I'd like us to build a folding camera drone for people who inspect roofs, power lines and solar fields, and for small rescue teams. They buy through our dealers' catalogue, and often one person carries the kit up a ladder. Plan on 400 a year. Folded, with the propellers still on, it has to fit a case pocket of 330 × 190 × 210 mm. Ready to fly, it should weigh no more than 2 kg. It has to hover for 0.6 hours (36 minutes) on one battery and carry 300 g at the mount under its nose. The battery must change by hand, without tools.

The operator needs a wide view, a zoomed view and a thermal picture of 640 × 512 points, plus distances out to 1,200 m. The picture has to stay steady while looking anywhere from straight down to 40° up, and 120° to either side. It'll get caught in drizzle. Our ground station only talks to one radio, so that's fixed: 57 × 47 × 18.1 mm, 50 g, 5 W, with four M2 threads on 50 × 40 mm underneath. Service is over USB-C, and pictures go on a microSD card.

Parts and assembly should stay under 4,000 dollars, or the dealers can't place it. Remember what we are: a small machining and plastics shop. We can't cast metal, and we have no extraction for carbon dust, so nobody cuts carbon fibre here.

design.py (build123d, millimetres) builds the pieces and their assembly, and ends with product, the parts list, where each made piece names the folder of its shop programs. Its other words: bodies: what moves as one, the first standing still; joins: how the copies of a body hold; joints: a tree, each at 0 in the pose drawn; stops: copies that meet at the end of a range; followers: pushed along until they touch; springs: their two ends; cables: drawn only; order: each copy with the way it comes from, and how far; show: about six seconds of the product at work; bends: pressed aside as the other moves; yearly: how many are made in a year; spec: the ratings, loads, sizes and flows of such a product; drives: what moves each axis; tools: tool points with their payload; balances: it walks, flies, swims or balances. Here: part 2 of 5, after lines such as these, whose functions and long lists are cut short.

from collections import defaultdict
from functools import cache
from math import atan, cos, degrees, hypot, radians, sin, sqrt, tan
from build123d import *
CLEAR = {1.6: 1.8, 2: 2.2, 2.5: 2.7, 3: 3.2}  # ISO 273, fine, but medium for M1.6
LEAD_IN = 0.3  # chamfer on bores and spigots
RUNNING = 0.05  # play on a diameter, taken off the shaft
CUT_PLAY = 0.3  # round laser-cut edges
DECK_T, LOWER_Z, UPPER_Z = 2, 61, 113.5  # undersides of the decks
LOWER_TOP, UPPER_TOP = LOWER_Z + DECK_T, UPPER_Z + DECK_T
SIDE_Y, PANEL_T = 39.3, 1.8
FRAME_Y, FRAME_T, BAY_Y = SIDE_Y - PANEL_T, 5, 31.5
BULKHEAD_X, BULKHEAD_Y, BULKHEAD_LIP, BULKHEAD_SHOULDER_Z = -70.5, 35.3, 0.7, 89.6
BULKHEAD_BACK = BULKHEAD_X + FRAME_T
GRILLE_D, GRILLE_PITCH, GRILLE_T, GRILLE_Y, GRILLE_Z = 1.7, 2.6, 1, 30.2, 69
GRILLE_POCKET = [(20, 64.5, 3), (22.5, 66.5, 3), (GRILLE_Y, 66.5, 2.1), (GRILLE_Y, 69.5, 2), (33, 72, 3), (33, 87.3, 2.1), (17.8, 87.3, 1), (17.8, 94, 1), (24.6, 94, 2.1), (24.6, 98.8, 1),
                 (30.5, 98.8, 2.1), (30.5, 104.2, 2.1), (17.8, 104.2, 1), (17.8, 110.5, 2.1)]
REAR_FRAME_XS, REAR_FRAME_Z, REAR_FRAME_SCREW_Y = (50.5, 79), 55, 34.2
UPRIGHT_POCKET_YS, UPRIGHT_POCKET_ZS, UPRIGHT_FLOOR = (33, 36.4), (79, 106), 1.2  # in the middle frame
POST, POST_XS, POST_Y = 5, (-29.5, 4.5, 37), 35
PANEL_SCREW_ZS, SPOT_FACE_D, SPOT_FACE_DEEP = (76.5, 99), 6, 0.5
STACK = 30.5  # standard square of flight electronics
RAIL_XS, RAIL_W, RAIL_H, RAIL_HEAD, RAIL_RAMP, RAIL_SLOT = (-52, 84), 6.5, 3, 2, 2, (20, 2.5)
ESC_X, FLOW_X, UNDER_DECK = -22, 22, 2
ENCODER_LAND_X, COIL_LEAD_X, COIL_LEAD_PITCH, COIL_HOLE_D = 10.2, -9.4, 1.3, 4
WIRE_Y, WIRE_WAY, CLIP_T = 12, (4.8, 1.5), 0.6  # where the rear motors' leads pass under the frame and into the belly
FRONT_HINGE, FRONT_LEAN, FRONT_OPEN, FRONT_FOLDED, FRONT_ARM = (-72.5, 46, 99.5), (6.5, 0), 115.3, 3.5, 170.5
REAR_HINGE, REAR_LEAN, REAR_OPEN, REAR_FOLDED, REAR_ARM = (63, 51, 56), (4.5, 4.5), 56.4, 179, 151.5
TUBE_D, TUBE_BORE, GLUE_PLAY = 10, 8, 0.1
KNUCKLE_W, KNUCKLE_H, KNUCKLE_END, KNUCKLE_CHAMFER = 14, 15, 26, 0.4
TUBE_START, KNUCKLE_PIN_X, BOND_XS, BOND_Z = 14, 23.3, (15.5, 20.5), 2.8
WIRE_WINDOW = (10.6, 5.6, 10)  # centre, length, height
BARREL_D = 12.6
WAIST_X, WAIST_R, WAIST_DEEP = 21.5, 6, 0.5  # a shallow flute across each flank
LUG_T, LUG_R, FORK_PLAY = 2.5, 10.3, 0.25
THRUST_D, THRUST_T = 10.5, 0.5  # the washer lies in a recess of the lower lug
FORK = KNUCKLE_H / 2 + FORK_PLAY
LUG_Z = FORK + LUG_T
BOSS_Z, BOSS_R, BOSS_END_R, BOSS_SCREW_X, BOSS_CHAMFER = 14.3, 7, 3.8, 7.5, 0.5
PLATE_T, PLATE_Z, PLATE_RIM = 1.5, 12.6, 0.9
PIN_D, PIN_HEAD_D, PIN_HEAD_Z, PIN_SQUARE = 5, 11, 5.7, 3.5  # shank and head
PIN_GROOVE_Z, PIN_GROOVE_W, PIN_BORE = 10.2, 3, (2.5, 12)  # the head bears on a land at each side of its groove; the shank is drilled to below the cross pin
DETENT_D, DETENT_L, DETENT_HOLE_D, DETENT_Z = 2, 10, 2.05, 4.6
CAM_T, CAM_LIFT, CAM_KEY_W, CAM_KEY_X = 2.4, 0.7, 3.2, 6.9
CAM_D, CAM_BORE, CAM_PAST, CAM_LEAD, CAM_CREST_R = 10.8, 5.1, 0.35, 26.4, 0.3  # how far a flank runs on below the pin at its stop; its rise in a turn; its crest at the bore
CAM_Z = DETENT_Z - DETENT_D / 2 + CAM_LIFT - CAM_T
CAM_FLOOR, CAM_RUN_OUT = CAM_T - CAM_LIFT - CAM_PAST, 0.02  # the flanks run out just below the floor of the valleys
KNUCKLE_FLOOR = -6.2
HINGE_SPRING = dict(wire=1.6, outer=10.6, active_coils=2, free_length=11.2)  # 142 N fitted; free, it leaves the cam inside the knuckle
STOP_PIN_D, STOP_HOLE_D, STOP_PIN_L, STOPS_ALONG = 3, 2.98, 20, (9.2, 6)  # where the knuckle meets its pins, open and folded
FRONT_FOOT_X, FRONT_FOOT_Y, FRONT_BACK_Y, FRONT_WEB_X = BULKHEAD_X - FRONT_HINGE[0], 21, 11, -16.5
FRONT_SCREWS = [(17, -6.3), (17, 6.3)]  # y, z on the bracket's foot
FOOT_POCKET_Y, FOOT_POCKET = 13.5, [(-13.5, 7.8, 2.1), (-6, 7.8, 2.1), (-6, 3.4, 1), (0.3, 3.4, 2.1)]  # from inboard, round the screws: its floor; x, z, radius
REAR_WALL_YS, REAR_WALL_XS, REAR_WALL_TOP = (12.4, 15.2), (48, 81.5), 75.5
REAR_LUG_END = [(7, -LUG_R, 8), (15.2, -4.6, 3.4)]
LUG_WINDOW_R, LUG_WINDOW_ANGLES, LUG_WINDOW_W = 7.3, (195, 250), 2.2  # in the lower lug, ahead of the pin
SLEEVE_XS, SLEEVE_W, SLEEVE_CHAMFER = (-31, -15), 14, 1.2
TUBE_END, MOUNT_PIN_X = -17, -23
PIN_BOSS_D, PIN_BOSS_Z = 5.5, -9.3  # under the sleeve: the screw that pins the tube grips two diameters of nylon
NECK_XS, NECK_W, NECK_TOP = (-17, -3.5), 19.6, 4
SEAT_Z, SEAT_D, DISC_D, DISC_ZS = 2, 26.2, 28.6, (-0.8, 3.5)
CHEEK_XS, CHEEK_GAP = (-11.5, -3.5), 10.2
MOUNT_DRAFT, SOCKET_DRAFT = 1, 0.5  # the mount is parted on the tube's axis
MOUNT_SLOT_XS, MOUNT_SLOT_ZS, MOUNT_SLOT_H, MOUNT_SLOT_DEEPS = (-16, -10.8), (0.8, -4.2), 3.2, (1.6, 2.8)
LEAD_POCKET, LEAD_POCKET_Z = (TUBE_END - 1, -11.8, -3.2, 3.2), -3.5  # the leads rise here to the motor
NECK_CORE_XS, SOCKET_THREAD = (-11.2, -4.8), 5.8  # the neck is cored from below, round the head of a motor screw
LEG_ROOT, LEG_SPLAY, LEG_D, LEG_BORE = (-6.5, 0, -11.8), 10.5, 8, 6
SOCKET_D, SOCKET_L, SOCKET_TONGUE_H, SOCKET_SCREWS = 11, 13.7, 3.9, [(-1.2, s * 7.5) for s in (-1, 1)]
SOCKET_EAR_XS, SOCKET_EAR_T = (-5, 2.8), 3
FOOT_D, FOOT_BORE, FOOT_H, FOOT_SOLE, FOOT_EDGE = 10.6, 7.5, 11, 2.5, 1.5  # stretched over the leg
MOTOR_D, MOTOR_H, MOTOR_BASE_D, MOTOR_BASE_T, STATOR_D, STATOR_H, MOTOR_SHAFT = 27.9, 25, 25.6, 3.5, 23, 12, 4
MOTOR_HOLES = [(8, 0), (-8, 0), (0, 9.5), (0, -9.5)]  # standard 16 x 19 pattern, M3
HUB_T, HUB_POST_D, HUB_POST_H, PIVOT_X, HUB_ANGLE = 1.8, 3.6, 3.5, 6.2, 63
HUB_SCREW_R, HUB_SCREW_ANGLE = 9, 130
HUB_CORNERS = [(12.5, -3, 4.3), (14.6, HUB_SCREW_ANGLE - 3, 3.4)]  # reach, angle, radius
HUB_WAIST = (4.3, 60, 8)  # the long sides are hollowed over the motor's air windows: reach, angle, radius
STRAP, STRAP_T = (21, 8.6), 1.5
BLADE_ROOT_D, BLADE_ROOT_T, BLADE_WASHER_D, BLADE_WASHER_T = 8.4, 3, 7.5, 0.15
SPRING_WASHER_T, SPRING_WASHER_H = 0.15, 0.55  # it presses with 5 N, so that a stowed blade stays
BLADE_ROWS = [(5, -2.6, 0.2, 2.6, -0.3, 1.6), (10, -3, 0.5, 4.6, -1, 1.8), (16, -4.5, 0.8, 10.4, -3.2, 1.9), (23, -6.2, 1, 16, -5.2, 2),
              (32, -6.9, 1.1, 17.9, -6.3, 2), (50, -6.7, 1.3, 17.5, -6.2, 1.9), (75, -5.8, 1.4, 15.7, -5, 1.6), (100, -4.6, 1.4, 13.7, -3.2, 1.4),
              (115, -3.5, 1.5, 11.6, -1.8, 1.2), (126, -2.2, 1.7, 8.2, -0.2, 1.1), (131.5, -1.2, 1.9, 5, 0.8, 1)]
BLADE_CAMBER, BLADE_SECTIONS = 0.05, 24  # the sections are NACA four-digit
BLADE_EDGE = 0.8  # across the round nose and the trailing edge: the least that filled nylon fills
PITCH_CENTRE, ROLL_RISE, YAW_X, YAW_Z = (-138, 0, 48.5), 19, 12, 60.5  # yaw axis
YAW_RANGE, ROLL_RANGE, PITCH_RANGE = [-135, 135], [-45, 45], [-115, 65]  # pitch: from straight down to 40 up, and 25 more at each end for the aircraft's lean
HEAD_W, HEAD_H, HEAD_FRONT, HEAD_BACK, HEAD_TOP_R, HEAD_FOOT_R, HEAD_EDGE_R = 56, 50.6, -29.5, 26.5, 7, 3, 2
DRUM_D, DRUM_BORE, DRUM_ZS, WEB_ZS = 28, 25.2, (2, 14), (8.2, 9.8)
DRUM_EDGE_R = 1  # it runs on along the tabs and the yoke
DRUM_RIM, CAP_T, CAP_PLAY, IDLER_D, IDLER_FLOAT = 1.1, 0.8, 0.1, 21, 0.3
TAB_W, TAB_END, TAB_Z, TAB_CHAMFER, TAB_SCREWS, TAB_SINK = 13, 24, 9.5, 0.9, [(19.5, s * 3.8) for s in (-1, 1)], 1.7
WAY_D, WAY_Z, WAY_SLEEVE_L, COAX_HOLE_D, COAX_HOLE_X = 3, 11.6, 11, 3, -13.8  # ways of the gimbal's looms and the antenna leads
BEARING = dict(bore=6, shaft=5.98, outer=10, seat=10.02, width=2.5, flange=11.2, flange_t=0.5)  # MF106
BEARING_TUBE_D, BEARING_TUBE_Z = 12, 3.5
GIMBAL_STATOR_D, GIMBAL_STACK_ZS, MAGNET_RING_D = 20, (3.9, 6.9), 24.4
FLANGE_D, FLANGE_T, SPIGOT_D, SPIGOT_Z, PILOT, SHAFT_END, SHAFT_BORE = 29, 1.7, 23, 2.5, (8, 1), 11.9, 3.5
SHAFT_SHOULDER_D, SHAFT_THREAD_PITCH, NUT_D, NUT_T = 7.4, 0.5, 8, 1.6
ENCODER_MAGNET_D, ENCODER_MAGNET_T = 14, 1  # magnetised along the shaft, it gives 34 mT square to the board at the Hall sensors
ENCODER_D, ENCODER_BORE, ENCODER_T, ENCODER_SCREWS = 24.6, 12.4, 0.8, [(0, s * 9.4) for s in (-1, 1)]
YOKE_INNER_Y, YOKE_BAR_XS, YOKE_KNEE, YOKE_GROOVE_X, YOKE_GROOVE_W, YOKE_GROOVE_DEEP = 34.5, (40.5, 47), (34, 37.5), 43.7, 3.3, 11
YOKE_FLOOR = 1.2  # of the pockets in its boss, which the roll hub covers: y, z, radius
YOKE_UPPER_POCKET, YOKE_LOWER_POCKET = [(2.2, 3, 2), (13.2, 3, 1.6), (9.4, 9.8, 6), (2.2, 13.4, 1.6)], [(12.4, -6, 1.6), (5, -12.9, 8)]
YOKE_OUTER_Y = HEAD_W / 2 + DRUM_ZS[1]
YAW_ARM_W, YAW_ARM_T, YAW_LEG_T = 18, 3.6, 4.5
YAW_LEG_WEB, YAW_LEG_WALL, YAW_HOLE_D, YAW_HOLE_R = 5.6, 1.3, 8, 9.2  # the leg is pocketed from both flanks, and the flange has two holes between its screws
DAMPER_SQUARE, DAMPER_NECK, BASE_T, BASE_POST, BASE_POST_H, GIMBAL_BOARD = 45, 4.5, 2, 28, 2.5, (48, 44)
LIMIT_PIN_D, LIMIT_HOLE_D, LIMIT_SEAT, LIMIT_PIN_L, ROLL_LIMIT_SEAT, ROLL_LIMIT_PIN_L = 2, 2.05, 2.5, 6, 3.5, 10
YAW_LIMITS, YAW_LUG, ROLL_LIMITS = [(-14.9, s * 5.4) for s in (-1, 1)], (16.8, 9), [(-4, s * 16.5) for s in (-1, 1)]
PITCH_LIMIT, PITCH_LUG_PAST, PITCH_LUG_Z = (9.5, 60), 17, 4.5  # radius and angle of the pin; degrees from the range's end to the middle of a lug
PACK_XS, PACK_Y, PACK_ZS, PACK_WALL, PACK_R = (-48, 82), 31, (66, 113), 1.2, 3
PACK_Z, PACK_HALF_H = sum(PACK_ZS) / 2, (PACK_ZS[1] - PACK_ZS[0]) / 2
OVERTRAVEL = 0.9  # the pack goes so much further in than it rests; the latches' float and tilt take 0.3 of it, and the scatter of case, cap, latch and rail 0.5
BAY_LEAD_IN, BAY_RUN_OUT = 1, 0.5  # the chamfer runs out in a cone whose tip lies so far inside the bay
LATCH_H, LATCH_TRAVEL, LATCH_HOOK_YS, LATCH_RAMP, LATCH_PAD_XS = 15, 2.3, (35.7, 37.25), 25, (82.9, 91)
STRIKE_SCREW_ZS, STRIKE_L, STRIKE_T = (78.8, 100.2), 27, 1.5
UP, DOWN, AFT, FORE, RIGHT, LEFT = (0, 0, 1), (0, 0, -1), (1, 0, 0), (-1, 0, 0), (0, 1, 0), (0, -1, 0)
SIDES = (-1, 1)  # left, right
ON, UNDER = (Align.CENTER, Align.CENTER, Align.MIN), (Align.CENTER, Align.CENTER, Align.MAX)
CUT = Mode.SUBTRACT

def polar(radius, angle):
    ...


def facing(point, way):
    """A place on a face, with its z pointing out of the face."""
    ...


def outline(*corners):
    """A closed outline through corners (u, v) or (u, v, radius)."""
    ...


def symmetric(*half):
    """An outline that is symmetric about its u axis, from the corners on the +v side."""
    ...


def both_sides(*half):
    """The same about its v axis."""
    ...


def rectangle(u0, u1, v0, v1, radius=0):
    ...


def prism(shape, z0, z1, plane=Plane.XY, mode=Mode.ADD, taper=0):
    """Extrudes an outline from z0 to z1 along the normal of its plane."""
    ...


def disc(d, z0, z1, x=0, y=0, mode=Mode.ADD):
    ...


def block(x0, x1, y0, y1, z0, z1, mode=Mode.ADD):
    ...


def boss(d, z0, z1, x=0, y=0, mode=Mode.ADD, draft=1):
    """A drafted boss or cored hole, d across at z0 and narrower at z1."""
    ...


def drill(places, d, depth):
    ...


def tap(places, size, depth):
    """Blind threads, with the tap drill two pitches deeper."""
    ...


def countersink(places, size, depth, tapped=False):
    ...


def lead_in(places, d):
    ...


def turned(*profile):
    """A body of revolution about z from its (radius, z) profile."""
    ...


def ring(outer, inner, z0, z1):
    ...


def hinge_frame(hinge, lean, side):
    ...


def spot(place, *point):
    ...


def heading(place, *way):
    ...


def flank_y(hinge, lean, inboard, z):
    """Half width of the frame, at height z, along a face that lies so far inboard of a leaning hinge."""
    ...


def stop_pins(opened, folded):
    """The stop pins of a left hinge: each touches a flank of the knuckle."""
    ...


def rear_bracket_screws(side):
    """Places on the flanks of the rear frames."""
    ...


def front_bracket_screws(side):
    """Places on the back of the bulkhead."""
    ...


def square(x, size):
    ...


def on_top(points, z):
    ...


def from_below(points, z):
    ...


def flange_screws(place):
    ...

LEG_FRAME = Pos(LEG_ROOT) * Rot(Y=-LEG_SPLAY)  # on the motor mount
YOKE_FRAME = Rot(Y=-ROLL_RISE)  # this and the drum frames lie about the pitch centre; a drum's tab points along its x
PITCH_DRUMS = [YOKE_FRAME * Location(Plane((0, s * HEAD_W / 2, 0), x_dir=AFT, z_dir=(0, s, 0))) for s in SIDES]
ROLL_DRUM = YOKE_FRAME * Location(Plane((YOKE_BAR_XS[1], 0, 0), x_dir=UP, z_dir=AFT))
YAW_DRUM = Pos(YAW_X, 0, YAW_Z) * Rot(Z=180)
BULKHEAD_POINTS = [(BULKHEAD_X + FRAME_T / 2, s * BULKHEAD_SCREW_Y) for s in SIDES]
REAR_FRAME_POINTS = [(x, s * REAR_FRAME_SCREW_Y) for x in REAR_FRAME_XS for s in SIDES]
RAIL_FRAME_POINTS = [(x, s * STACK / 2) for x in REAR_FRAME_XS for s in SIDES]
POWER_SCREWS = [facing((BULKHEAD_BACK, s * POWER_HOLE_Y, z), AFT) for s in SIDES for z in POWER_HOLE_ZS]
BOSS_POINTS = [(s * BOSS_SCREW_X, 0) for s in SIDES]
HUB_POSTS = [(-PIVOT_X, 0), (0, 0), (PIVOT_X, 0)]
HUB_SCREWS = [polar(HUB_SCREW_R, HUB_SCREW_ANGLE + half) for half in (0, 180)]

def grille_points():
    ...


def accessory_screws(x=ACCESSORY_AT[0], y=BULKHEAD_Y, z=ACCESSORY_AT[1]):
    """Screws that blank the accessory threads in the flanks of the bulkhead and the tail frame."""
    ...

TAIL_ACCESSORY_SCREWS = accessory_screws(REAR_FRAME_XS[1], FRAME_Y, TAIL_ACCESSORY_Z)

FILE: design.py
def make_front_bulkhead():
    shoulder = BULKHEAD_SHOULDER_Z
    with BuildPart() as bulkhead:
        half = [(FRAME_Y, LOWER_TOP), (FRAME_Y, shoulder), *[(flank_y(FRONT_HINGE, FRONT_LEAN, FRONT_BACK_Y + 2.6, z), z) for z in (shoulder, UPPER_Z)]]
        prism(both_sides(*half), BULKHEAD_X, BULKHEAD_BACK, Plane.YZ)
        for s in SIDES:  # a lip is left to meet the side panel
            block(BULKHEAD_X, BULKHEAD_BACK - BULKHEAD_LIP, s * BULKHEAD_Y, s * SIDE_Y, LOWER_TOP, shoulder, CUT)
        countersink(accessory_screws(), 1.6, BULKHEAD_Y - GRILLE_Y + 2, tapped=True)
        prism(both_sides(*GRILLE_POCKET), BULKHEAD_X + GRILLE_T, BULKHEAD_BACK, Plane.YZ, CUT)
        drill([facing((BULKHEAD_X, y, z), FORE) for y, z in grille_points()], GRILLE_D, GRILLE_T)
        drill(front_bracket_screws(-1) + front_bracket_screws(1), CLEAR[3], FRAME_T)
        drill(POWER_SCREWS, 2, FRAME_T)
        tap(on_top(BULKHEAD_POINTS, UPPER_Z) + from_below(BULKHEAD_POINTS, LOWER_TOP), 2, 3.6)
    return bulkhead.part


def strike_screws(side, y):
    return [facing((REAR_FRAME_XS[1], side * y, z), (0, side, 0)) for z in STRIKE_SCREW_ZS]


def make_lead_clip():
    """A self-adhesive saddle for three leads side by side."""
    half, deep = WIRE_WAY[0] / 2, WIRE_WAY[1]
    with BuildPart() as clip:
        prism(both_sides((half + 4, 0), (half + 4, -CLIP_T), (half + CLIP_T, -CLIP_T), (half + CLIP_T, -deep - CLIP_T, 1)), -FRAME_T / 2, FRAME_T / 2, Plane.YZ)
        prism(both_sides((half, 0), (half, -deep, 0.5)), -FRAME_T / 2, FRAME_T / 2, Plane.YZ, CUT)
    return clip.part


def sleeve(hole, length):
    return ring(hole - 0.04, hole - 0.5, -length, 0)


def rear_frame(x, latches):
    """A U-frame round the battery, which carries the rear hinge brackets across the fuselage."""
    knee = REAR_WALL_TOP + 0.5
    flank = [(flank_y(REAR_HINGE, REAR_LEAN, REAR_WALL_YS[1], z), z) for z in (REAR_FRAME_Z, knee)]
    way, low, high = LATCH_HOOK_YS[0] - LATCH_TRAVEL - 0.3, PACK_Z - LATCH_H / 2 - 0.8, PACK_Z + LATCH_H / 2 + 0.8
    with BuildPart() as frame:
        half = [*flank, (FRAME_Y, knee + 1)]
        if latches:  # the latch's hook passes here, under the strike
            half += [(FRAME_Y, low), (way, low), (way, high), (FRAME_Y, high)]
        half += [(FRAME_Y, UPPER_Z), (BAY_Y, UPPER_Z), (BAY_Y, LOWER_Z - 1.6, 1.55), (BAY_Y - 3.2, LOWER_Z - 1.6, 1.55), (BAY_Y - 3.2, LOWER_Z)]  # a relief lets the deck's corner seat
        prism(both_sides(*half), x - FRAME_T / 2, x + FRAME_T / 2, Plane.YZ)
        for s in SIDES:  # lead-in of the bay
            y, back = s * BAY_Y, x + FRAME_T / 2
            prism(outline((back - BAY_LEAD_IN, y), (back, y), (back, y + s * BAY_LEAD_IN)), LOWER_TOP, UPPER_Z, mode=CUT)
            with Locations(facing((back, y - s * BAY_RUN_OUT, LOWER_TOP), AFT)):
                Cone(BAY_RUN_OUT / 2, BAY_LEAD_IN + BAY_RUN_OUT, BAY_LEAD_IN + BAY_RUN_OUT / 2, align=UNDER, mode=CUT)
        tap(on_top([p for p in REAR_FRAME_POINTS if p[0] == x], UPPER_Z), 2, 4.6)
        drill(on_top([p for p in RAIL_FRAME_POINTS if p[0] == x], LOWER_Z), 2, LOWER_Z - REAR_FRAME_Z)
        for s in SIDES:
            lower, upper = [p for p in rear_bracket_screws(s) if abs(p.position.X - x) < 0.1]
            tap([lower], 2.5, 6)
            drill([upper], 2.5, 7)
            if latches:
                drill(strike_screws(s, FRAME_Y), 2, FRAME_Y - BAY_Y)
        if latches:
            countersink(TAIL_ACCESSORY_SCREWS, 1.6, FRAME_Y - BAY_Y, tapped=True)
    return frame.part


def make_middle_frame():
    x = REAR_FRAME_XS[0]
    with BuildPart() as frame:
        add(rear_frame(x, False))
        for s in SIDES:
            prism(rectangle(*sorted(s * y for y in UPRIGHT_POCKET_YS), *UPRIGHT_POCKET_ZS, 1.6), x - FRAME_T / 2 + UPRIGHT_FLOOR, x + FRAME_T / 2, Plane.YZ, CUT)
    return frame.part


def make_tail_frame():
    return rear_frame(REAR_FRAME_XS[1], True)


def make_post():
    with BuildPart() as post:
        block(-POST / 2, POST / 2, -POST / 2, POST / 2, LOWER_TOP, UPPER_Z)
        tap([Pos(0, 0, UPPER_Z), facing((0, 0, LOWER_TOP), DOWN)], 2, 5.2)
        drill([facing((0, POST / 2, z), RIGHT) for z in PANEL_SCREW_ZS], 2, POST)
    return post.part

def make_battery_rail():
    """The pack's keel meets the head; the other end leads it in."""
    (front, rear), half, stop = RAIL_XS, RAIL_W / 2, PACK_XS[0] - OVERTRAVEL
    tapped = (ESC_X - STACK / 2, ESC_X + STACK / 2, FLOW_X)
    with BuildPart() as rail:
        prism(symmetric((front, half + RAIL_HEAD, 1), (stop, half + RAIL_HEAD), (stop, half), (rear - RAIL_RAMP - 0.5, half), (rear, half - RAIL_RAMP)), 0, RAIL_H)
        prism(outline((rear - RAIL_RAMP, RAIL_H), (rear, RAIL_H), (rear, RAIL_H - RAIL_RAMP)), -half, half, Plane.XZ, CUT)
        countersink(on_top([(x, 0) for x in REAR_FRAME_XS], RAIL_H), 2, RAIL_H)
        drill(on_top([(x, 0) for x in tapped], RAIL_H), 2, RAIL_H)
        with BuildSketch(), Locations([((a + b) / 2, 0) for a, b in zip(tapped + REAR_FRAME_XS, tapped[1:] + REAR_FRAME_XS)]):
            SlotOverall(*RAIL_SLOT)
        extrude(amount=RAIL_H, mode=CUT)
    return rail.part


def make_latch_strike():
    with BuildPart() as strike:
        prism(rectangle(-FRAME_T / 2, FRAME_T / 2, -STRIKE_L / 2, STRIKE_L / 2, 1), 0, STRIKE_T)
        drill(on_top([(0, z - PACK_Z) for z in STRIKE_SCREW_ZS], STRIKE_T), CLEAR[2], STRIKE_T)
    return strike.part


# ================================================================ hinges and arms
def boss_outline(inset=0):
    """The lozenge of a hinge's boss: round ends and a bulge over the pin."""
    middle, end = BOSS_R - inset, BOSS_END_R - inset
    lean = (middle - end) / BOSS_SCREW_X
    along = (1 - lean**2) ** 0.5
    with BuildSketch() as sketch:
        Circle(middle)
        for s in SIDES:
            with Locations((s * BOSS_SCREW_X, 0)):
                Circle(end)
            add(symmetric((s * middle * lean, middle * along), (s * (BOSS_SCREW_X + end * lean), end * along)))
    return sketch.sketch


def hinge_seat(stops):
    """What every bracket has: the boss with its recess, the pin's bores, the washer's recess and the stop pins' holes."""
    prism(boss_outline(), LUG_Z, BOSS_Z)
    chamfer(faces().sort_by_distance((0, 0, BOSS_Z))[0].edges(), BOSS_CHAMFER)
    prism(boss_outline(PLATE_RIM), PLATE_Z, BOSS_Z, mode=CUT)
    disc(PIN_HEAD_D, FORK, PLATE_Z, mode=CUT)
    disc(THRUST_D, -KNUCKLE_H / 2 - THRUST_T, -FORK, mode=CUT)
    disc(PIN_D, -LUG_Z, -FORK, mode=CUT)
    drill(on_top(BOSS_POINTS, PLATE_Z), 2, PLATE_Z - FORK)
    drill(on_top(stops, LUG_Z), STOP_HOLE_D, 2 * LUG_Z)


def make_left_front_bracket():
    x, y, back, web = FRONT_FOOT_X, FRONT_FOOT_Y, FRONT_BACK_Y, FRONT_WEB_X
    with BuildPart() as bracket:
        prism(outline((x, y), (-7.5, y, 2), (web, 12.5, 3), (web, -7.6, 2.5), (5, -LUG_R - 0.6, 8), (12, -3, 7), (12, back, 2.5), (x, back, 2.5)), -LUG_Z, LUG_Z)
        prism(rectangle(web + 2.8, 30, -FORK, FORK, 3.1), -back - 1, 20, Plane.XZ, CUT)
        prism(symmetric(*FOOT_POCKET), -y, -FOOT_POCKET_Y, Plane.XZ, CUT)
        hinge_seat(stop_pins(FRONT_OPEN, FRONT_FOLDED))
        tap([facing((x, y, z), AFT) for y, z in FRONT_SCREWS], 3, 6)
    return bracket.part


def make_right_front_bracket():
    with BuildPart() as bracket:
        add(mirror(make_left_front_bracket(), Plane.XZ, mode=Mode.PRIVATE))
    return bracket.part


def rear_wall_point(x, z):
    """A point of the fuselage's side as (x, z) on the left rear bracket's wall."""
    y = -flank_y(REAR_HINGE, REAR_LEAN, REAR_WALL_YS[1], z)
    local = spot(hinge_frame(REAR_HINGE, REAR_LEAN, -1).inverse(), x, y, z)
    return local.X, local.Z


def make_left_rear_bracket():
    outer, inner = REAR_WALL_YS
    (x0, z0), (x1, z1) = (rear_wall_point(x, REAR_WALL_TOP) for x in REAR_WALL_XS)
    slant = tan(radians(REAR_LEAN[1]))
    foot0, foot1 = x0 - (z0 + LUG_Z) * slant, x1 - (z1 + LUG_Z) * slant
    to_local = hinge_frame(REAR_HINGE, REAR_LEAN, -1).inverse()
    with BuildPart() as bracket:
        prism(outline((foot0, -LUG_Z), (foot1, -LUG_Z), (x1, z1, 1.5), (x0, z0, 2.5)), -inner, -outer, Plane.XZ)
        prism(outline((-13, inner), (-13, 6, 8), (-9.2, -LUG_R, 9), *REAR_LUG_END, (REAR_LUG_END[1][0], inner)), FORK, LUG_Z)
        prism(outline((foot0, inner), (-23, 10.5, 2), (-5, -LUG_R, 9), *REAR_LUG_END, (REAR_LUG_END[1][0], inner)), -LUG_Z, -FORK)
        prism(rectangle(-9.6, 10, -20, 4.5, 3), -inner, -outer, Plane.XZ, CUT)  # window for the wires
        prism(rectangle(-3, 8, 8, 20, 2.5), -LUG_Z, -FORK, mode=CUT)
        prism(rectangle(-1.5, 7, 8.8, 12.2, 1.6), FORK, LUG_Z, mode=CUT)
        with BuildSketch(Plane.XY.offset(-LUG_Z)):
            SlotArc(CenterArc((0, 0), LUG_WINDOW_R, LUG_WINDOW_ANGLES[0], LUG_WINDOW_ANGLES[1] - LUG_WINDOW_ANGLES[0], mode=Mode.PRIVATE), LUG_WINDOW_W)
        extrude(amount=LUG_T, mode=CUT)
        hinge_seat(stop_pins(REAR_OPEN, REAR_FOLDED))
        drill([to_local * place * Pos(0, 0, inner - outer) for place in rear_bracket_screws(-1)], CLEAR[2.5], inner - outer)
    return bracket.part


def make_right_rear_bracket():
    with BuildPart() as bracket:
        add(mirror(make_left_rear_bracket(), Plane.XZ, mode=Mode.PRIVATE))
    return bracket.part


def make_hinge_plate():
    with BuildPart() as plate:
        prism(boss_outline(PLATE_RIM + CUT_PLAY), 0, PLATE_T)
        half = (PIN_SQUARE + RUNNING) / 2
        prism(rectangle(-half, half, -half, half), 0, PLATE_T, mode=CUT)
        countersink(on_top(BOSS_POINTS, PLATE_T), 2, PLATE_T)
    return plate.part


def hinge_pin_profile():
    shank, head = (PIN_D - RUNNING) / 2, (PIN_HEAD_D - RUNNING) / 2
    return [(shank - 0.4, -LUG_Z), (shank, -LUG_Z + 0.4), (shank, PIN_HEAD_Z), (head - 0.3, PIN_HEAD_Z), (head, PIN_HEAD_Z + 0.3), (head, PLATE_Z)]


def make_hinge_pin():
    half = PIN_SQUARE / 2
    with BuildPart() as pin:
        add(turned((0, -LUG_Z), *hinge_pin_profile(), (0, PLATE_Z)))
        with BuildSketch(Plane.XZ), Locations((PIN_HEAD_D / 2, PIN_GROOVE_Z)):
            SlotOverall(PIN_HEAD_D - PIN_D, PIN_GROOVE_W)
        revolve(axis=Axis.Z, mode=CUT)
        drill([facing((0, 0, -LUG_Z), DOWN)], *PIN_BORE)
        prism(rectangle(-half, half, -half, half, 0.3), PLATE_Z, PLATE_Z + PLATE_T)
        drill([facing((0, PIN_D / 2, DETENT_Z), RIGHT)], DETENT_HOLE_D, PIN_D)
    return pin.part


def cam_path(steps=4):
    """How the cross pin's underside climbs a flank, in three runs of (angle from the end of the crest, height, rise a radian):
    out of the valley, up a helix, and over an arc that ends level on the land."""
    bore, arc, rate = CAM_BORE / 2, CAM_CREST_R + DETENT_D / 2, CAM_LEAD / radians(360)
    steepest, shares = atan(rate / bore), [k / steps for k in range(steps + 1)]
    crest = [(-degrees(arc * sin(a) / bore), CAM_T - arc * (1 - cos(a)), bore * tan(a)) for a in (steepest * (1 - u) for u in shares)]
    angle, height, _ = crest[0]
    helix = [(angle - degrees(drop / rate), height - drop, rate) for drop in ((height - CAM_FLOOR + CAM_RUN_OUT) * (1 - u) for u in shares)]
    return [(*helix[0][:2], bore * tan(steepest * u)) for u in shares], helix, crest


FLANK_ANGLE = -cam_path()[0][0][0]


def cam_flanks(opened, folded, side):
    """The two flanks of a lobe, each as the angle at which its crest ends and the way that it rises. On either stop the pin lies CAM_LIFT below the land."""
    run, way = FLANK_ANGLE - 360 * (CAM_PAST + CAM_RUN_OUT) / CAM_LEAD, -side if folded > opened else side
    return [(90 - side * angle + rises * run, rises) for angle, rises in ((opened, way), (folded, -way))]


def flank_section(x, rises):
    """A flank is what the cross pin sweeps; this is its section so far out along its middle."""
    r = DETENT_D / 2

    def contact(angle, height, rate):
        a, along = radians(angle + FLANK_ANGLE / 2), x
        for _ in range(12):  # where on the pin's length it touches
            ahead = r * rate / hypot(rate, along)
            along = (x + ahead * sin(a)) / cos(a)
        return Vector(x, rises * (along * sin(a) + ahead * cos(a)), height + r - r * along / hypot(rate, along))

    runs = [[contact(*row) for row in run] for run in cam_path()]
    foot, crest = runs[0][0], runs[-1][-1]
    corners = [crest, Vector(x, crest.Y + rises * 0.3, CAM_FLOOR / 2), Vector(x, foot.Y, CAM_FLOOR / 2), foot]
    return Face(Wire([Edge.make_spline(run, parameters=list(range(len(run)))) for run in runs] + [Edge.make_line(a, b) for a, b in zip(corners, corners[1:])]))


def cam(opened, folded, side):
    """A face cam with two lobes, keyed in the knuckle."""
    key, flanks, inner = CAM_KEY_W / 2 - 0.05, cam_flanks(opened, folded, side), CAM_BORE / 2 - 0.15
    (start, _), (end, _) = flanks
    with BuildSketch() as plan:
        Circle(CAM_D / 2)
        add(rectangle(0, CAM_KEY_X - 0.1, -key, key, key - 0.01))
    with BuildPart() as part:
        disc(3 * CAM_KEY_X, 0, CAM_FLOOR)
        for half in (0, 180):
            prism(outline((0, 0), *[polar(1.3 * CAM_KEY_X, half + angle) for angle in (start, (start + end) / 2, end)]), 0, CAM_T)
            for angle, rises in flanks:
                loft([Rot(Z=half + angle - rises * FLANK_ANGLE / 2) * flank_section(inner + (CAM_KEY_X - inner) * (k / 7) ** 1.5, rises) for k in range(8)])
        prism(plan.sketch, 0, CAM_T + 1, mode=Mode.INTERSECT)
        disc(CAM_BORE, 0, CAM_T + 1, mode=CUT)
    return part.part


def make_left_front_cam():
    return cam(FRONT_OPEN, FRONT_FOLDED, -1)


def make_right_front_cam():
    return cam(FRONT_OPEN, FRONT_FOLDED, 1)


def make_left_rear_cam():
    return cam(REAR_OPEN, REAR_FOLDED, -1)


def make_right_rear_cam():
    return cam(REAR_OPEN, REAR_FOLDED, 1)


def make_hinge_spring():
    return ring(HINGE_SPRING["outer"], HINGE_SPRING["outer"] - 2 * HINGE_SPRING["wire"], 0, CAM_Z - KNUCKLE_FLOOR)


def make_lower_thrust_washer():
    return ring(THRUST_D - CUT_PLAY, PIN_D + CUT_PLAY, 0, THRUST_T)


def knuckle_outline():
    with BuildSketch() as sketch:
        Circle(KNUCKLE_W / 2)
        add(symmetric((0, KNUCKLE_W / 2), (KNUCKLE_END, KNUCKLE_W / 2, 1.5)))
        with Locations([(WAIST_X, s * (KNUCKLE_W / 2 - WAIST_DEEP + WAIST_R)) for s in SIDES]):
            Circle(WAIST_R, mode=CUT)
    return sketch.sketch


def make_knuckle():
    top, side, (x, length, height) = KNUCKLE_H / 2, KNUCKLE_W / 2, WIRE_WINDOW
    with BuildPart() as knuckle:
        prism(knuckle_outline(), -top, top)
        chamfer(knuckle.edges().group_by(Axis.Z)[0] + knuckle.edges().group_by(Axis.Z)[-1], KNUCKLE_CHAMFER)
        with BuildSketch(Plane.XY.offset(-height / 2)):  # the barrel stands between two cheeks
            add(rectangle(-side, x, -side, side))
            add(rectangle(0, x, -BARREL_D / 2, BARREL_D / 2), mode=CUT)
            Circle(BARREL_D / 2, mode=CUT)
        extrude(amount=height, mode=CUT)
        disc(PIN_HEAD_D, KNUCKLE_FLOOR, top, mode=CUT)  # room for the cam and spring
        prism(rectangle(0, CAM_KEY_X, -CAM_KEY_W / 2, CAM_KEY_W / 2, CAM_KEY_W / 2 - 0.01), CAM_Z - 2 * CAM_LIFT, top, mode=CUT)
        disc(PIN_D, -top, KNUCKLE_FLOOR, mode=CUT)
        drill([facing((KNUCKLE_END, 0, 0), AFT)], TUBE_D + GLUE_PLAY, KNUCKLE_END - TUBE_START)
        lead_in([facing((KNUCKLE_END, 0, 0), AFT)], TUBE_D + GLUE_PLAY)
        lead_in([Pos(0, 0, top)], PIN_HEAD_D)
        drill([facing((TUBE_START, 0, 0), AFT)], TUBE_BORE, TUBE_START - x)
        prism(rectangle(x - length / 2, x + length / 2, -height / 2, height / 2, 1.6), -side, side, Plane.XZ, CUT)
        for s in SIDES:  # windows that show the bond
            prism(rectangle(*BOND_XS, s * BOND_Z - 1.6, s * BOND_Z + 1.6, 1.59), -side, side, Plane.XZ, CUT)
        drill([facing((KNUCKLE_PIN_X, 0, -top), DOWN)], 2, top)
    return knuckle.part


def arm_tube(arm):
    """Roll-wrapped carbon tube, cut to length, with a hole for the tip of the locking screw at each end."""
    with BuildPart() as tube:
        with Locations(facing((TUBE_START, 0, 0), AFT)):
            add(ring(TUBE_D, TUBE_BORE, 0, arm + TUBE_END - TUBE_START))
        drill(from_below([(KNUCKLE_PIN_X, 0), (arm + MOUNT_PIN_X, 0)], -TUBE_D / 2), 2.1, 2)
    return tube.part


def make_front_tube():
    return arm_tube(FRONT_ARM)


def make_rear_tube():
    return arm_tube(REAR_ARM)


def mount_slots(side):
    """The two slots in a flank of the neck, and the room outside them."""
    half = MOUNT_SLOT_H / 2
    with BuildPart() as slots:
        for z, deep in zip(MOUNT_SLOT_ZS, MOUNT_SLOT_DEEPS):
            prism(rectangle(*MOUNT_SLOT_XS, z - half, z + half, half - 0.01), -side * (NECK_W / 2 - deep), -side * DISC_D / 2, Plane.XZ)
    return slots.part


def tube_socket():
    """The room for the tube and its adhesive, which widens toward the mouth."""
    deep, r = TUBE_END - SLEEVE_XS[0], (TUBE_D + GLUE_PLAY) / 2
    mouth = r + deep * tan(radians(SOCKET_DRAFT))
    return facing((SLEEVE_XS[0], 0, 0), FORE) * turned((0, -deep), (r, -deep), (mouth, -LEAD_IN), (mouth + LEAD_IN, 0), (0, 0))


def mount_moulding():
    half, neck, c = SLEEVE_W / 2, NECK_W / 2, SLEEVE_CHAMFER
    flank = half - (half - c) * tan(radians(MOUNT_DRAFT))
    with BuildPart() as mount:
        prism(symmetric((-half, 0), (-flank, half - c), (c - flank, half), (flank - c, half), (flank, half - c), (half, 0)), *SLEEVE_XS, Plane.YZ)
        for z in (-half, NECK_TOP):
            prism(rectangle(*NECK_XS, -neck, neck, 1.5), 0, z, taper=MOUNT_DRAFT)
        for z in DISC_ZS:
            boss(DISC_D, 0, z, draft=MOUNT_DRAFT)
        boss(PIN_BOSS_D, 0, PIN_BOSS_Z, MOUNT_PIN_X, 0, draft=MOUNT_DRAFT)
        for s in SIDES:
            prism(rectangle(*CHEEK_XS, *sorted((s * CHEEK_GAP / 2, s * neck)), 1.5), 0, -16, taper=MOUNT_DRAFT)
        with Locations(LEG_FRAME):  # the cheeks end square to the leg
            Box(30, 30, 6, align=UNDER, mode=CUT)
        disc(SEAT_D, SEAT_Z, NECK_TOP, mode=CUT)
        disc(6.4, -half, SEAT_Z, mode=CUT)  # room for the shaft's circlip
        drill(on_top(MOTOR_HOLES, SEAT_Z), CLEAR[3], SEAT_Z - DISC_ZS[0])
        prism(rectangle(*NECK_CORE_XS, -CHEEK_GAP / 2, CHEEK_GAP / 2, 2), -half, DISC_ZS[0], mode=CUT, taper=MOUNT_DRAFT)
        add(tube_socket(), mode=CUT)
        prism(rectangle(*LEAD_POCKET, 1.6), half, LEAD_POCKET_Z, mode=CUT, taper=MOUNT_DRAFT)
        disc(COAX_HOLE_D, -half, LEAD_POCKET_Z, COAX_HOLE_X, 0, CUT)  # antenna lead to the leg
        add([mount_slots(s) for s in SIDES], mode=CUT)
    return mount.part


def make_motor_mount():
    with BuildPart() as mount:
        add(mount_moulding())
        drill([facing((MOUNT_PIN_X, 0, PIN_BOSS_Z), DOWN)], 2, -PIN_BOSS_Z)
        tap([LEG_FRAME * place for place in from_below(SOCKET_SCREWS, 0)], 2, SOCKET_THREAD)
    return mount.part


def make_leg_socket():
    tongue, ear, (x0, x1), top = CHEEK_GAP / 2 - 0.15, SOCKET_SCREWS[1][1] + 2.4, SOCKET_EAR_XS, SOCKET_TONGUE_H
    with BuildPart() as socket:
        prism(symmetric((-10.5, tongue, 2), (x0, tongue, 1), (x0, ear, 2), (x1, ear, 2)), -SOCKET_EAR_T, 0)
        boss(SOCKET_D, 0, -SOCKET_L)
        prism(rectangle(-10.5, 3.5, -tongue, tongue, 2), 0, top, taper=1)
        prism(rectangle(-10.5, -3, -1.2, 1.2), 0, -11, taper=1)  # rib
        fillet(socket.edges().filter_by(Axis.Y).sort_by_distance((-10.5, 0, -11))[0], 4.5)
        boss(LEG_D + GLUE_PLAY + 0.15, -SOCKET_L, -1, mode=CUT, draft=0.5)
        prism(rectangle(-9, 2.1, -3.4, 3.4, 1.5), top, 0.2, mode=CUT, taper=1)  # way of the antenna lead
        disc(LEG_BORE - 2, -1, 0.2, mode=CUT)
        drill(on_top(SOCKET_SCREWS, 0), CLEAR[2], SOCKET_EAR_T)
    return socket.part


def leg_length(hinge, lean, angle, arm):
    """The leg that brings the edge of its foot to the floor."""
    root = hinge_frame(hinge, lean, 1) * Rot(Z=angle) * Pos(arm, 0, 0) * LEG_FRAME
    upright = heading(root, *UP).Z
    edge = (FOOT_D / 2 - FOOT_EDGE) * (1 - upright**2) ** 0.5 + FOOT_EDGE * (1 - upright)
    return round((root.position.Z - edge) / upright - FOOT_SOLE - 1, 1)


FRONT_LEG = leg_length(FRONT_HINGE, FRONT_LEAN, FRONT_OPEN, FRONT_ARM)
REAR_LEG = leg_length(REAR_HINGE, REAR_LEAN, REAR_OPEN, REAR_ARM)


def make_front_leg():
    return ring(LEG_D, LEG_BORE, -FRONT_LEG, 0)


def make_rear_leg():
    return ring(LEG_D, LEG_BORE, -REAR_LEG, 0)


def make_foot():
    outer, inner = FOOT_D / 2, FOOT_BORE / 2
    return turned((0, 0), (outer, 0, FOOT_EDGE), (outer, FOOT_H, 0.6), (inner, FOOT_H), (inner, FOOT_SOLE), (0, FOOT_SOLE))


# ================================================================ motors and propellers
def make_motor_base():
    with BuildPart() as base:
        disc(MOTOR_BASE_D, 0, MOTOR_BASE_T)
        with PolarLocations(MOTOR_BASE_D / 2 + 1, 4, 45):
            Cylinder(5, MOTOR_BASE_T, align=ON, mode=CUT)
        block(-MOTOR_BASE_D, -10.2, -3, 3, 0, MOTOR_BASE_T, CUT)  # the leads come out here
        disc(10, MOTOR_BASE_T, MOTOR_H - 3.5)  # tube for two ball bearings
        disc(MOTOR_SHAFT + 0.1, 0, MOTOR_H, mode=CUT)
        drill(from_below(MOTOR_HOLES, 0), 3, MOTOR_BASE_T)
    return base.part


def wound_stator(d, bore, stack, coils):
    """Twelve teeth with their coils standing out above and below."""
    with BuildPart() as stator:
        add(ring(d, bore, *stack))
        add(ring(d - 1.6, bore + 2, *coils))
        with Locations((0, 0, sum(stack) / 2)), PolarLocations(d / 2, 12):
            Box((d - bore) * 0.6, 0.7, coils[1] - coils[0], mode=CUT)
    return stator.part


def make_motor_windings():
    return wound_stator(STATOR_D, 10, (7, 7 + STATOR_H), (MOTOR_BASE_T + 1, 9 + STATOR_H))


def make_motor_bell():
    r, gap, skirt, seam, top = MOTOR_D / 2, STATOR_D / 2 + 0.25, MOTOR_BASE_T + 1.5, MOTOR_H - 7.5, MOTOR_H
    with BuildPart() as bell:
        add(turned((gap, skirt), (r, skirt), (r, seam - 0.2), (r - 0.2, seam), (r, seam + 0.2), (r, top - 1.8), (r - 1.5, top - 0.6), (gap, top - 0.6), (gap, top),
                   (MOTOR_SHAFT / 2, top), (MOTOR_SHAFT / 2, top + 1), (0, top + 1), (0, 0.5), (MOTOR_SHAFT / 2, 0.5), (MOTOR_SHAFT / 2, top - 3), (gap, top - 3)))
        with BuildSketch(Plane.XY.offset(top)):  # air windows between four spokes
            with PolarLocations(9.6, 4, HUB_SCREW_ANGLE + 45):
                SlotOverall(9, 2.6, rotation=90)
        extrude(amount=-3, mode=CUT)
        drill(on_top(HUB_SCREWS, top), 2, 3)
    return bell.part


def make_propeller_hub():
    with BuildPart() as hub:
        prism(outline(*[(*polar(reach, angle + half), radius) for half in (0, 180) for reach, angle, radius in HUB_CORNERS]), 0, HUB_T)
        reach, angle, radius = HUB_WAIST
        for half in (0, 180):
            disc(2 * radius, 0, HUB_T, *polar(reach + radius, angle + half), CUT)
        for x, y in HUB_POSTS:
            disc(HUB_POST_D, HUB_T, HUB_T + HUB_POST_H, x, y)
        drill(on_top(HUB_POSTS, HUB_T + HUB_POST_H), 2, HUB_T + HUB_POST_H)
        disc(MOTOR_SHAFT + 0.1, 0, 1.2, mode=CUT)  # pilot on the motor's shaft
        countersink(on_top(HUB_SCREWS, HUB_T), 2, HUB_T)
    return hub.part


def make_hub_strap():
    with BuildPart() as strap:
        with BuildSketch():
            SlotOverall(*STRAP)
        extrude(amount=STRAP_T)
        countersink(on_top(HUB_POSTS, STRAP_T), 2, STRAP_T)
    return strap.part


def make_blade_washer():
    return ring(BLADE_WASHER_D, HUB_POST_D + CUT_PLAY, 0, BLADE_WASHER_T)


def make_spring_washer():
    """Bowed, with its crown on z = 0."""
    half, bow = BLADE_WASHER_D / 2, SPRING_WASHER_H - SPRING_WASHER_T
    radius = (half**2 + bow**2) / (2 * bow)
    with BuildPart() as washer:
        with Locations(facing((0, 0, -SPRING_WASHER_T - radius), RIGHT)):
            Cylinder(radius + SPRING_WASHER_T, 2 * BLADE_WASHER_D)
            Cylinder(radius, 2 * BLADE_WASHER_D, mode=CUT)
        add(ring(BLADE_WASHER_D, HUB_POST_D + 0.2, -1, 1), mode=Mode.INTERSECT)
    return washer.part


def blade_rows():
    """Sections at even steps, on curves through the given ones that never overshoot them."""
    rates = [[(v - u) / (b[0] - a[0]) for u, v in zip(a, b)] for a, b in zip(BLADE_ROWS, BLADE_ROWS[1:])]
    slopes = [rates[0], *([2 * p * q / (p + q) if p * q > 0 else 0 for p, q in zip(a, b)] for a, b in zip(rates, rates[1:])), rates[-1]]
    root, tip, rows = BLADE_ROWS[0][0], BLADE_ROWS[-1][0], []
    for x in (root + (tip - root) * n / (BLADE_SECTIONS - 1) for n in range(BLADE_SECTIONS)):
        k = sum(row[0] <= x for row in BLADE_ROWS[1:-1])
        h = BLADE_ROWS[k + 1][0] - BLADE_ROWS[k][0]
        t = (x - BLADE_ROWS[k][0]) / h
        rows.append([(1 + 2 * t) * (1 - t) ** 2 * a + t * (1 - t) ** 2 * h * p + t * t * (3 - 2 * t) * b + t * t * (t - 1) * h * q
                     for a, b, p, q in zip(BLADE_ROWS[k], BLADE_ROWS[k + 1], slopes[k], slopes[k + 1])])
    return rows


def blade_line(row, face):
    """Points from the leading to the trailing edge on the upper face (1), the camber line (0) or the lower face (-1)."""
    x, y0, z0, y1, z1, thick = row
    chord, r, camber = y1 - y0, BLADE_EDGE / 2, BLADE_CAMBER * min(x / 30, 1)
    stations = [(r * (1 - cos(radians(a))) / chord, r * sin(radians(a))) for a in (0, 45)] if face else [(0, 0)]  # along the chord, half thickness
    for u in ((k / 6) ** (2 if face else 1) for k in range(1, 7)):
        full = 2.969 * sqrt(u) - 1.26 * u - 3.516 * u**2 + 2.843 * u**3 - 1.036 * u**4
        stations.append((u + (1 - u) * r / chord, r + (thick / 2 - r) * full))
    points = []
    for u, half in stations:
        across = Vector(0, z0 - z1 - 4 * camber * chord * (1 - 2 * u), chord).normalized()
        points.append(Vector(x, y0 + chord * u, z0 + (z1 - z0) * u + 4 * camber * chord * u * (1 - u)) + across * face * half)
    return points


def blade_section(row):
    """One curve from the trailing edge, round the nose and back."""
    points = blade_line(row, -1)[:0:-1] + blade_line(row, 1)
    return Face(Wire([Edge.make_spline(points, parameters=list(range(len(points)))), Edge.make_line(points[-1], points[0])]))


@cache
def make_clockwise_blade():
    half = BLADE_ROOT_T / 2
    with BuildPart() as blade:
        loft([blade_section(row) for row in blade_rows()])
        prism(symmetric((0, BLADE_ROOT_D / 2), (15, 2.8, 2.2)), -half, half)
        disc(BLADE_ROOT_D, -half, half)
        disc(HUB_POST_D + 0.2, -half, half, mode=CUT)
    return blade.part


def make_anticlockwise_blade():
    with BuildPart() as blade:
        add(mirror(make_clockwise_blade(), Plane.XZ, mode=Mode.PRIVATE))
    return blade.part

# ================================================================ gimbal joints, one size for all axes
def drum():
    """A motor drum: a web, the bearing tube that carries the stator, and a room for the encoder."""
    (low, high), (web0, web1), bore, seat = DRUM_ZS, WEB_ZS, DRUM_BORE / 2, BEARING["seat"] / 2
    tube = BEARING_TUBE_D / 2
    add(turned((seat, BEARING_TUBE_Z), (tube, BEARING_TUBE_Z), (tube, GIMBAL_STACK_ZS[1]), (tube + 0.6, GIMBAL_STACK_ZS[1]), (tube + 0.6, web0), (bore, web0), (bore, low),
               (DRUM_D / 2, low), (DRUM_D / 2, high), (bore, high), (bore, web1), (seat, web1)))
    lead_in([Pos(0, 0, web1), facing((0, 0, BEARING_TUBE_Z), DOWN)], BEARING["seat"])
    drill(on_top(ENCODER_SCREWS, web1), 1.6, web1 - web0)
    disc(COIL_HOLE_D, web0, web1, COIL_LEAD_X, 0, CUT)  # the stator's leads


def tab(d):
    """The end of a drum, d across, with the tab that laps the next link."""
    bore = d - DRUM_D + DRUM_BORE
    with BuildSketch(Plane.XY.offset(TAB_Z)) as plan:
        add(rectangle(0, TAB_END, -TAB_W / 2, TAB_W / 2))
        Circle(d / 2)
        fillet(plan.vertices().filter_by(lambda v: 0 < v.X < d / 2 and abs(v.Y) > 1), 1.6)
        Circle(bore / 2, mode=CUT)
    return plan.sketch


def drill_tab(d):
    """The round edge, the seat of the cap, the screws' holes and the cable's way."""
    top = DRUM_ZS[1]
    fillet(faces().sort_by(Axis.Z)[-1].outer_wire().edges().sort_by(Axis.X)[:-1], DRUM_EDGE_R)
    disc(d - 2 * DRUM_RIM, top - CAP_T, top, mode=CUT)
    prism(outline((TAB_END, TAB_Z), (TAB_END, TAB_Z + TAB_CHAMFER), (TAB_END - TAB_CHAMFER, TAB_Z)), -TAB_W, TAB_W, Plane.XZ, CUT)
    drill(on_top(TAB_SCREWS, top), CLEAR[1.6], top - TAB_Z)
    drill(on_top(TAB_SCREWS, top), 3.2, TAB_SINK)
    drill([facing((TAB_END, 0, WAY_Z), AFT)], WAY_D, TAB_END - d / 2 + 3)


def make_drum_housing():
    with BuildPart() as housing:
        drum()
        extrude(tab(DRUM_D), amount=DRUM_ZS[1] - TAB_Z)
        drill_tab(DRUM_D)
    return housing.part


def make_idler_housing():
    (low, high), (web0, web1), bore, seat, tube = DRUM_ZS, WEB_ZS, DRUM_BORE / 2, BEARING["seat"] / 2, BEARING_TUBE_D / 2
    end = BEARING_TUBE_Z + IDLER_FLOAT  # the shaft slides in this bearing, so that the yoke's width loads neither side
    with BuildPart() as housing:
        add(turned((seat, end), (tube, end), (tube, web0), (bore, web0), (bore, low), (DRUM_D / 2, low), (DRUM_D / 2, TAB_Z), (seat, TAB_Z)))
        for limit, s in zip(PITCH_RANGE, SIDES):
            prism(Rot(Z=PITCH_LIMIT[1] + limit + s * PITCH_LUG_PAST) * rectangle(tube - 0.5, bore + 0.5, -1, 1), PITCH_LUG_Z, web0)
        lead_in([facing((0, 0, end), DOWN)], BEARING["seat"])
        extrude(tab(IDLER_D), amount=high - TAB_Z)
        drill_tab(IDLER_D)
    return housing.part


def drum_cap(d):
    with BuildPart() as cap:
        disc(d - 2 * DRUM_RIM - CAP_PLAY, DRUM_ZS[1] - CAP_T, DRUM_ZS[1])
    return cap.part


def make_drum_cap():
    return drum_cap(DRUM_D)


def make_idler_cap():
    return drum_cap(IDLER_D)


def make_gimbal_base():
    top, reach = DRUM_ZS[1], DAMPER_SQUARE * 2**0.5
    with BuildPart() as base:
        with BuildSketch(Plane.XY.offset(top)) as plan:
            for angle in (45, -45):
                SlotCenterToCenter(reach, 9, rotation=angle)
            Circle(DRUM_D / 2)
            fillet(plan.vertices().sort_by_distance((0, 0, 0))[:8], 4)
            add(rectangle(0, YAW_LUG[0], -11, 11))  # web that carries the lug
            Circle(DRUM_BORE / 2 + 0.5, mode=CUT)
        extrude(amount=-BASE_T)
        block(DRUM_BORE / 2 + 0.4, YAW_LUG[0], -YAW_LUG[1] / 2, YAW_LUG[1] / 2, DRUM_ZS[0], top)
        drum()
        for x, y in square(0, BASE_POST):
            disc(4.4, top, top + BASE_POST_H, x, y)
        drill(on_top(square(0, BASE_POST), top + BASE_POST_H), 2, BASE_T + BASE_POST_H)
        drill(on_top(square(0, DAMPER_SQUARE), top), DAMPER_NECK, BASE_T)
    return base.part


def gimbal_hub_profile():
    """From the tip of the shaft to the flange."""
    shaft, seat = BEARING["shaft"] / 2, BEARING_TUBE_Z - BEARING["flange_t"]
    return [(shaft - 0.3, SHAFT_END), (shaft, SHAFT_END - 0.3), (shaft, seat), (SHAFT_SHOULDER_D / 2, seat), (SHAFT_SHOULDER_D / 2, SPIGOT_Z),
            (SPIGOT_D / 2, SPIGOT_Z), (SPIGOT_D / 2, FLANGE_T), (FLANGE_D / 2 - 0.4, FLANGE_T), (FLANGE_D / 2, FLANGE_T - 0.4), (FLANGE_D / 2, 0)]


def make_gimbal_hub():
    pilot = (PILOT[0] - RUNNING) / 2
    with BuildPart() as hub:
        add(turned((SHAFT_BORE / 2, SHAFT_END), *gimbal_hub_profile(), (pilot, 0), (pilot, -PILOT[1]), (SHAFT_BORE / 2, -PILOT[1])))
        countersink(flange_screws(Pos(0, 0, SPIGOT_Z)), 2, SPIGOT_Z)
        drill(on_top([polar(*PITCH_LIMIT)], SPIGOT_Z), LIMIT_HOLE_D, LIMIT_SEAT)
    return hub.part


def make_gimbal_stator():
    low, high = GIMBAL_STACK_ZS
    return wound_stator(GIMBAL_STATOR_D, BEARING_TUBE_D + 0.04, (low, high), (low - 1, high + 0.9))


def make_gimbal_magnet_ring():
    outer, inner, seat, top = MAGNET_RING_D / 2, GIMBAL_STATOR_D / 2 + 0.25, SPIGOT_D / 2 + 0.02, GIMBAL_STACK_ZS[1] + 0.5
    return turned((seat, FLANGE_T), (outer, FLANGE_T), (outer, top), (inner, top), (inner, SPIGOT_Z + 0.7), (seat, SPIGOT_Z + 0.7))


def make_bearing_outer_ring():
    """MF106; z = 0 is the underside of its flange."""
    outer, flange, t, width = BEARING["outer"] / 2, BEARING["flange"] / 2, BEARING["flange_t"], BEARING["width"]
    return turned((4.1, t - width), (outer, t - width), (outer, 0), (flange, 0), (flange, t), (4.1, t))


def make_bearing_inner_ring():
    return ring(8.16, BEARING["bore"], BEARING["flange_t"] - BEARING["width"], BEARING["flange_t"])


def make_ring_nut():
    with BuildPart() as nut:
        add(ring(NUT_D, BEARING["bore"], 0, NUT_T))
        block(-0.5, 0.5, -NUT_D, NUT_D, NUT_T - 0.5, NUT_T, CUT)
    return nut.part


def make_encoder_magnet():
    return ring(ENCODER_MAGNET_D, NUT_D + 0.04, NUT_T - ENCODER_MAGNET_T, NUT_T)


def make_encoder_board():
    with BuildPart() as board:
        add(ring(ENCODER_D, ENCODER_BORE, 0, ENCODER_T))
        drill(on_top(ENCODER_SCREWS, ENCODER_T), CLEAR[1.6], ENCODER_T)
    return board.part


def make_damper():
    """Silicone ball with a neck in the deck and one in the gimbal base."""
    gap, neck = PITCH_CENTRE[2] + YAW_Z + DRUM_ZS[1] - BASE_T - UPPER_TOP, DAMPER_NECK / 2
    top = gap + BASE_T
    return turned((1, -DECK_T - 1.4), (3, -DECK_T - 1.4), (3.4, -DECK_T), (neck, -DECK_T), (neck, 0), (3.4, 0), (4.8, gap / 2, 3), (3.4, gap), (neck, gap),
                  (neck, top), (3.4, top), (3, top + 1.4), (1, top + 1.4))


# ================================================================ gimbal links
def roll_point(along, above):
    """(x, z) of a point so far along the roll axis from the pitch centre, and so far above it."""
    point = spot(YOKE_FRAME, along, 0, above)
    return point.X, point.Z


def make_yaw_arm():
    lap, back = YOKE_BAR_XS[1] + TAB_Z, YOKE_BAR_XS[1] + DRUM_ZS[1]
    front, under = lap - YAW_LEG_T, YAW_Z - YAW_ARM_T

    def reaching(along, z):
        return roll_point(along, (z - along * sin(radians(ROLL_RISE))) / cos(radians(ROLL_RISE)))

    with BuildPart() as arm:
        prism(outline((YAW_X, under), (*reaching(front, under), 4), roll_point(front, DRUM_D / 2 + 0.5), roll_point(lap, DRUM_D / 2 + 0.5), roll_point(lap, TAB_END + 0.1),
                      roll_point(back, TAB_END + 0.1), (*reaching(back, YAW_Z), 3), (YAW_X, YAW_Z)), -YAW_ARM_W / 2, YAW_ARM_W / 2, Plane.XZ)
        near, far, low, high = front + YAW_LEG_WALL, back - YAW_LEG_WALL, TAB_END + YAW_LEG_WALL, YAW_Z - 2 * YAW_LEG_WALL
        pocket = outline(*[(*corner, 2.1) for corner in (roll_point(near, low), roll_point(far, low), reaching(far, high), reaching(near, high))])
        for s in SIDES:
            prism(pocket, s * YAW_LEG_WEB / 2, s * YAW_ARM_W / 2, Plane.XZ, CUT)
        disc(FLANGE_D, under, YAW_Z, YAW_X)
        disc(PILOT[0], YAW_Z - 2.4, YAW_Z, YAW_X, 0, CUT)
        lead_in([YAW_DRUM], PILOT[0])
        drill([YAW_DRUM * Pos(*polar(YAW_HOLE_R, s * 60)) for s in SIDES], YAW_HOLE_D, YAW_ARM_T)
        exit_x = reaching(YOKE_BAR_XS[1] + WAY_Z, YAW_Z)[0]
        prism(rectangle(YAW_X, exit_x + 2.5, -2.1, 2.1, 2.05), YAW_Z - 2.4, YAW_Z, mode=CUT)
        drill([ROLL_DRUM * facing((TAB_END + 0.1, 0, WAY_Z), FORE)], WAY_D, 22)
        drill(flange_screws(YAW_DRUM), 2, YAW_ARM_T)
        drill([YAW_DRUM * place for place in on_top(YAW_LIMITS, 0)], LIMIT_HOLE_D, LIMIT_SEAT)
        drill([ROLL_DRUM * place for place in on_top(TAB_SCREWS, TAB_Z)], 1.6, YAW_LEG_T)
    return arm.part


def yoke_groove():
    """Centre line (x, y) of the cable's groove in the right half of the yoke."""
    y = HEAD_W / 2 + TAB_Z + YOKE_GROOVE_W / 2
    return [(TAB_END - 1, y), (YOKE_KNEE[1] - 2.5, y), (YOKE_GROOVE_X, y - (YOKE_GROOVE_X - YOKE_KNEE[1] + 2.5)), (YOKE_GROOVE_X, 21.5)]


def yoke_edges():
    """The straight runs (x, y) of the right half's outer face; each reaches a little past its corners."""
    knee, run = YOKE_KNEE[1], YOKE_BAR_XS[1] - YOKE_KNEE[1]
    return [((TAB_END - 1, YOKE_OUTER_Y), (knee + 2, YOKE_OUTER_Y)), ((knee - 2, YOKE_OUTER_Y + 2), (knee + run + 2, YOKE_OUTER_Y - run - 2))]


def round_edge(start, end, up, radius):
    """Rounds a straight edge between a level face and the upright one that lies to the left of it, seen against up."""
    along = Vector(end) - Vector(start)
    with BuildSketch(Plane(start, x_dir=Vector(up).cross(along), z_dir=along)) as corner:
        add(rectangle(-radius, 1, -radius, 1))
        with Locations((-radius, -radius)):
            Circle(radius, mode=CUT)
    extrude(corner.sketch, amount=along.length, dir=along, mode=CUT)


def make_yoke():
    (front, back), (inner_knee, outer_knee), half = YOKE_BAR_XS, YOKE_KNEE, TAB_W / 2
    lap, tip = HEAD_W / 2 + TAB_Z, DRUM_D / 2 + 0.5
    to_yoke = YOKE_FRAME.inverse()
    with BuildPart() as yoke:
        side = [(front, YOKE_INNER_Y - (front - inner_knee), 4), (inner_knee, YOKE_INNER_Y, 4), (tip, YOKE_INNER_Y), (tip, lap), (TAB_END + 0.1, lap),
                (TAB_END + 0.1, YOKE_OUTER_Y), (outer_knee, YOKE_OUTER_Y, 3), (back, YOKE_OUTER_Y - (back - outer_knee), 3)]
        prism(symmetric(*side), -half, half)
        for run in yoke_edges():
            for s in SIDES:
                for up in SIDES:
                    round_edge(*[(x, s * y, up * half) for x, y in run][::s * up], (0, 0, up), DRUM_EDGE_R)
        with BuildSketch(Plane.YZ.offset(front)) as boss_plan:
            Circle(FLANGE_D / 2)
            Rectangle(46, TAB_W)
            fillet(boss_plan.vertices().sort_by_distance((0, 0, 0))[:4], 8)
        extrude(amount=back - front)
        for pocket in (both_sides(*YOKE_LOWER_POCKET), *[outline(*[(s * y, z, radius) for y, z, radius in YOKE_UPPER_POCKET]) for s in SIDES]):
            prism(pocket, front + YOKE_FLOOR, back, Plane.YZ, CUT)
        for s in SIDES:  # the cables' ways
            with BuildSketch(Plane.XY.offset(-half)):
                for a, b in zip(yoke_groove(), yoke_groove()[1:]):
                    SlotCenterPoint(((a[0] + b[0]) / 2, s * (a[1] + b[1]) / 2), (b[0], s * b[1]), YOKE_GROOVE_W)
            extrude(amount=YOKE_GROOVE_DEEP, mode=CUT)
        prism(rectangle(-23.5, 23.5, -1.6, 1.6, 1.59), YOKE_GROOVE_X - 1.5, back, Plane.YZ, CUT)
        drill([to_yoke * ROLL_DRUM], PILOT[0], back - YOKE_GROOVE_X + 1.5)
        lead_in([to_yoke * ROLL_DRUM], PILOT[0])
        drill(flange_screws(to_yoke * ROLL_DRUM), 2, back - front)
        drill([to_yoke * ROLL_DRUM * place for place in on_top(ROLL_LIMITS, 0)], LIMIT_HOLE_D, ROLL_LIMIT_SEAT)
        drill([to_yoke * side * place for side in PITCH_DRUMS for place in on_top(TAB_SCREWS, TAB_Z)], 1.6, lap - YOKE_INNER_Y)
    return yoke.part
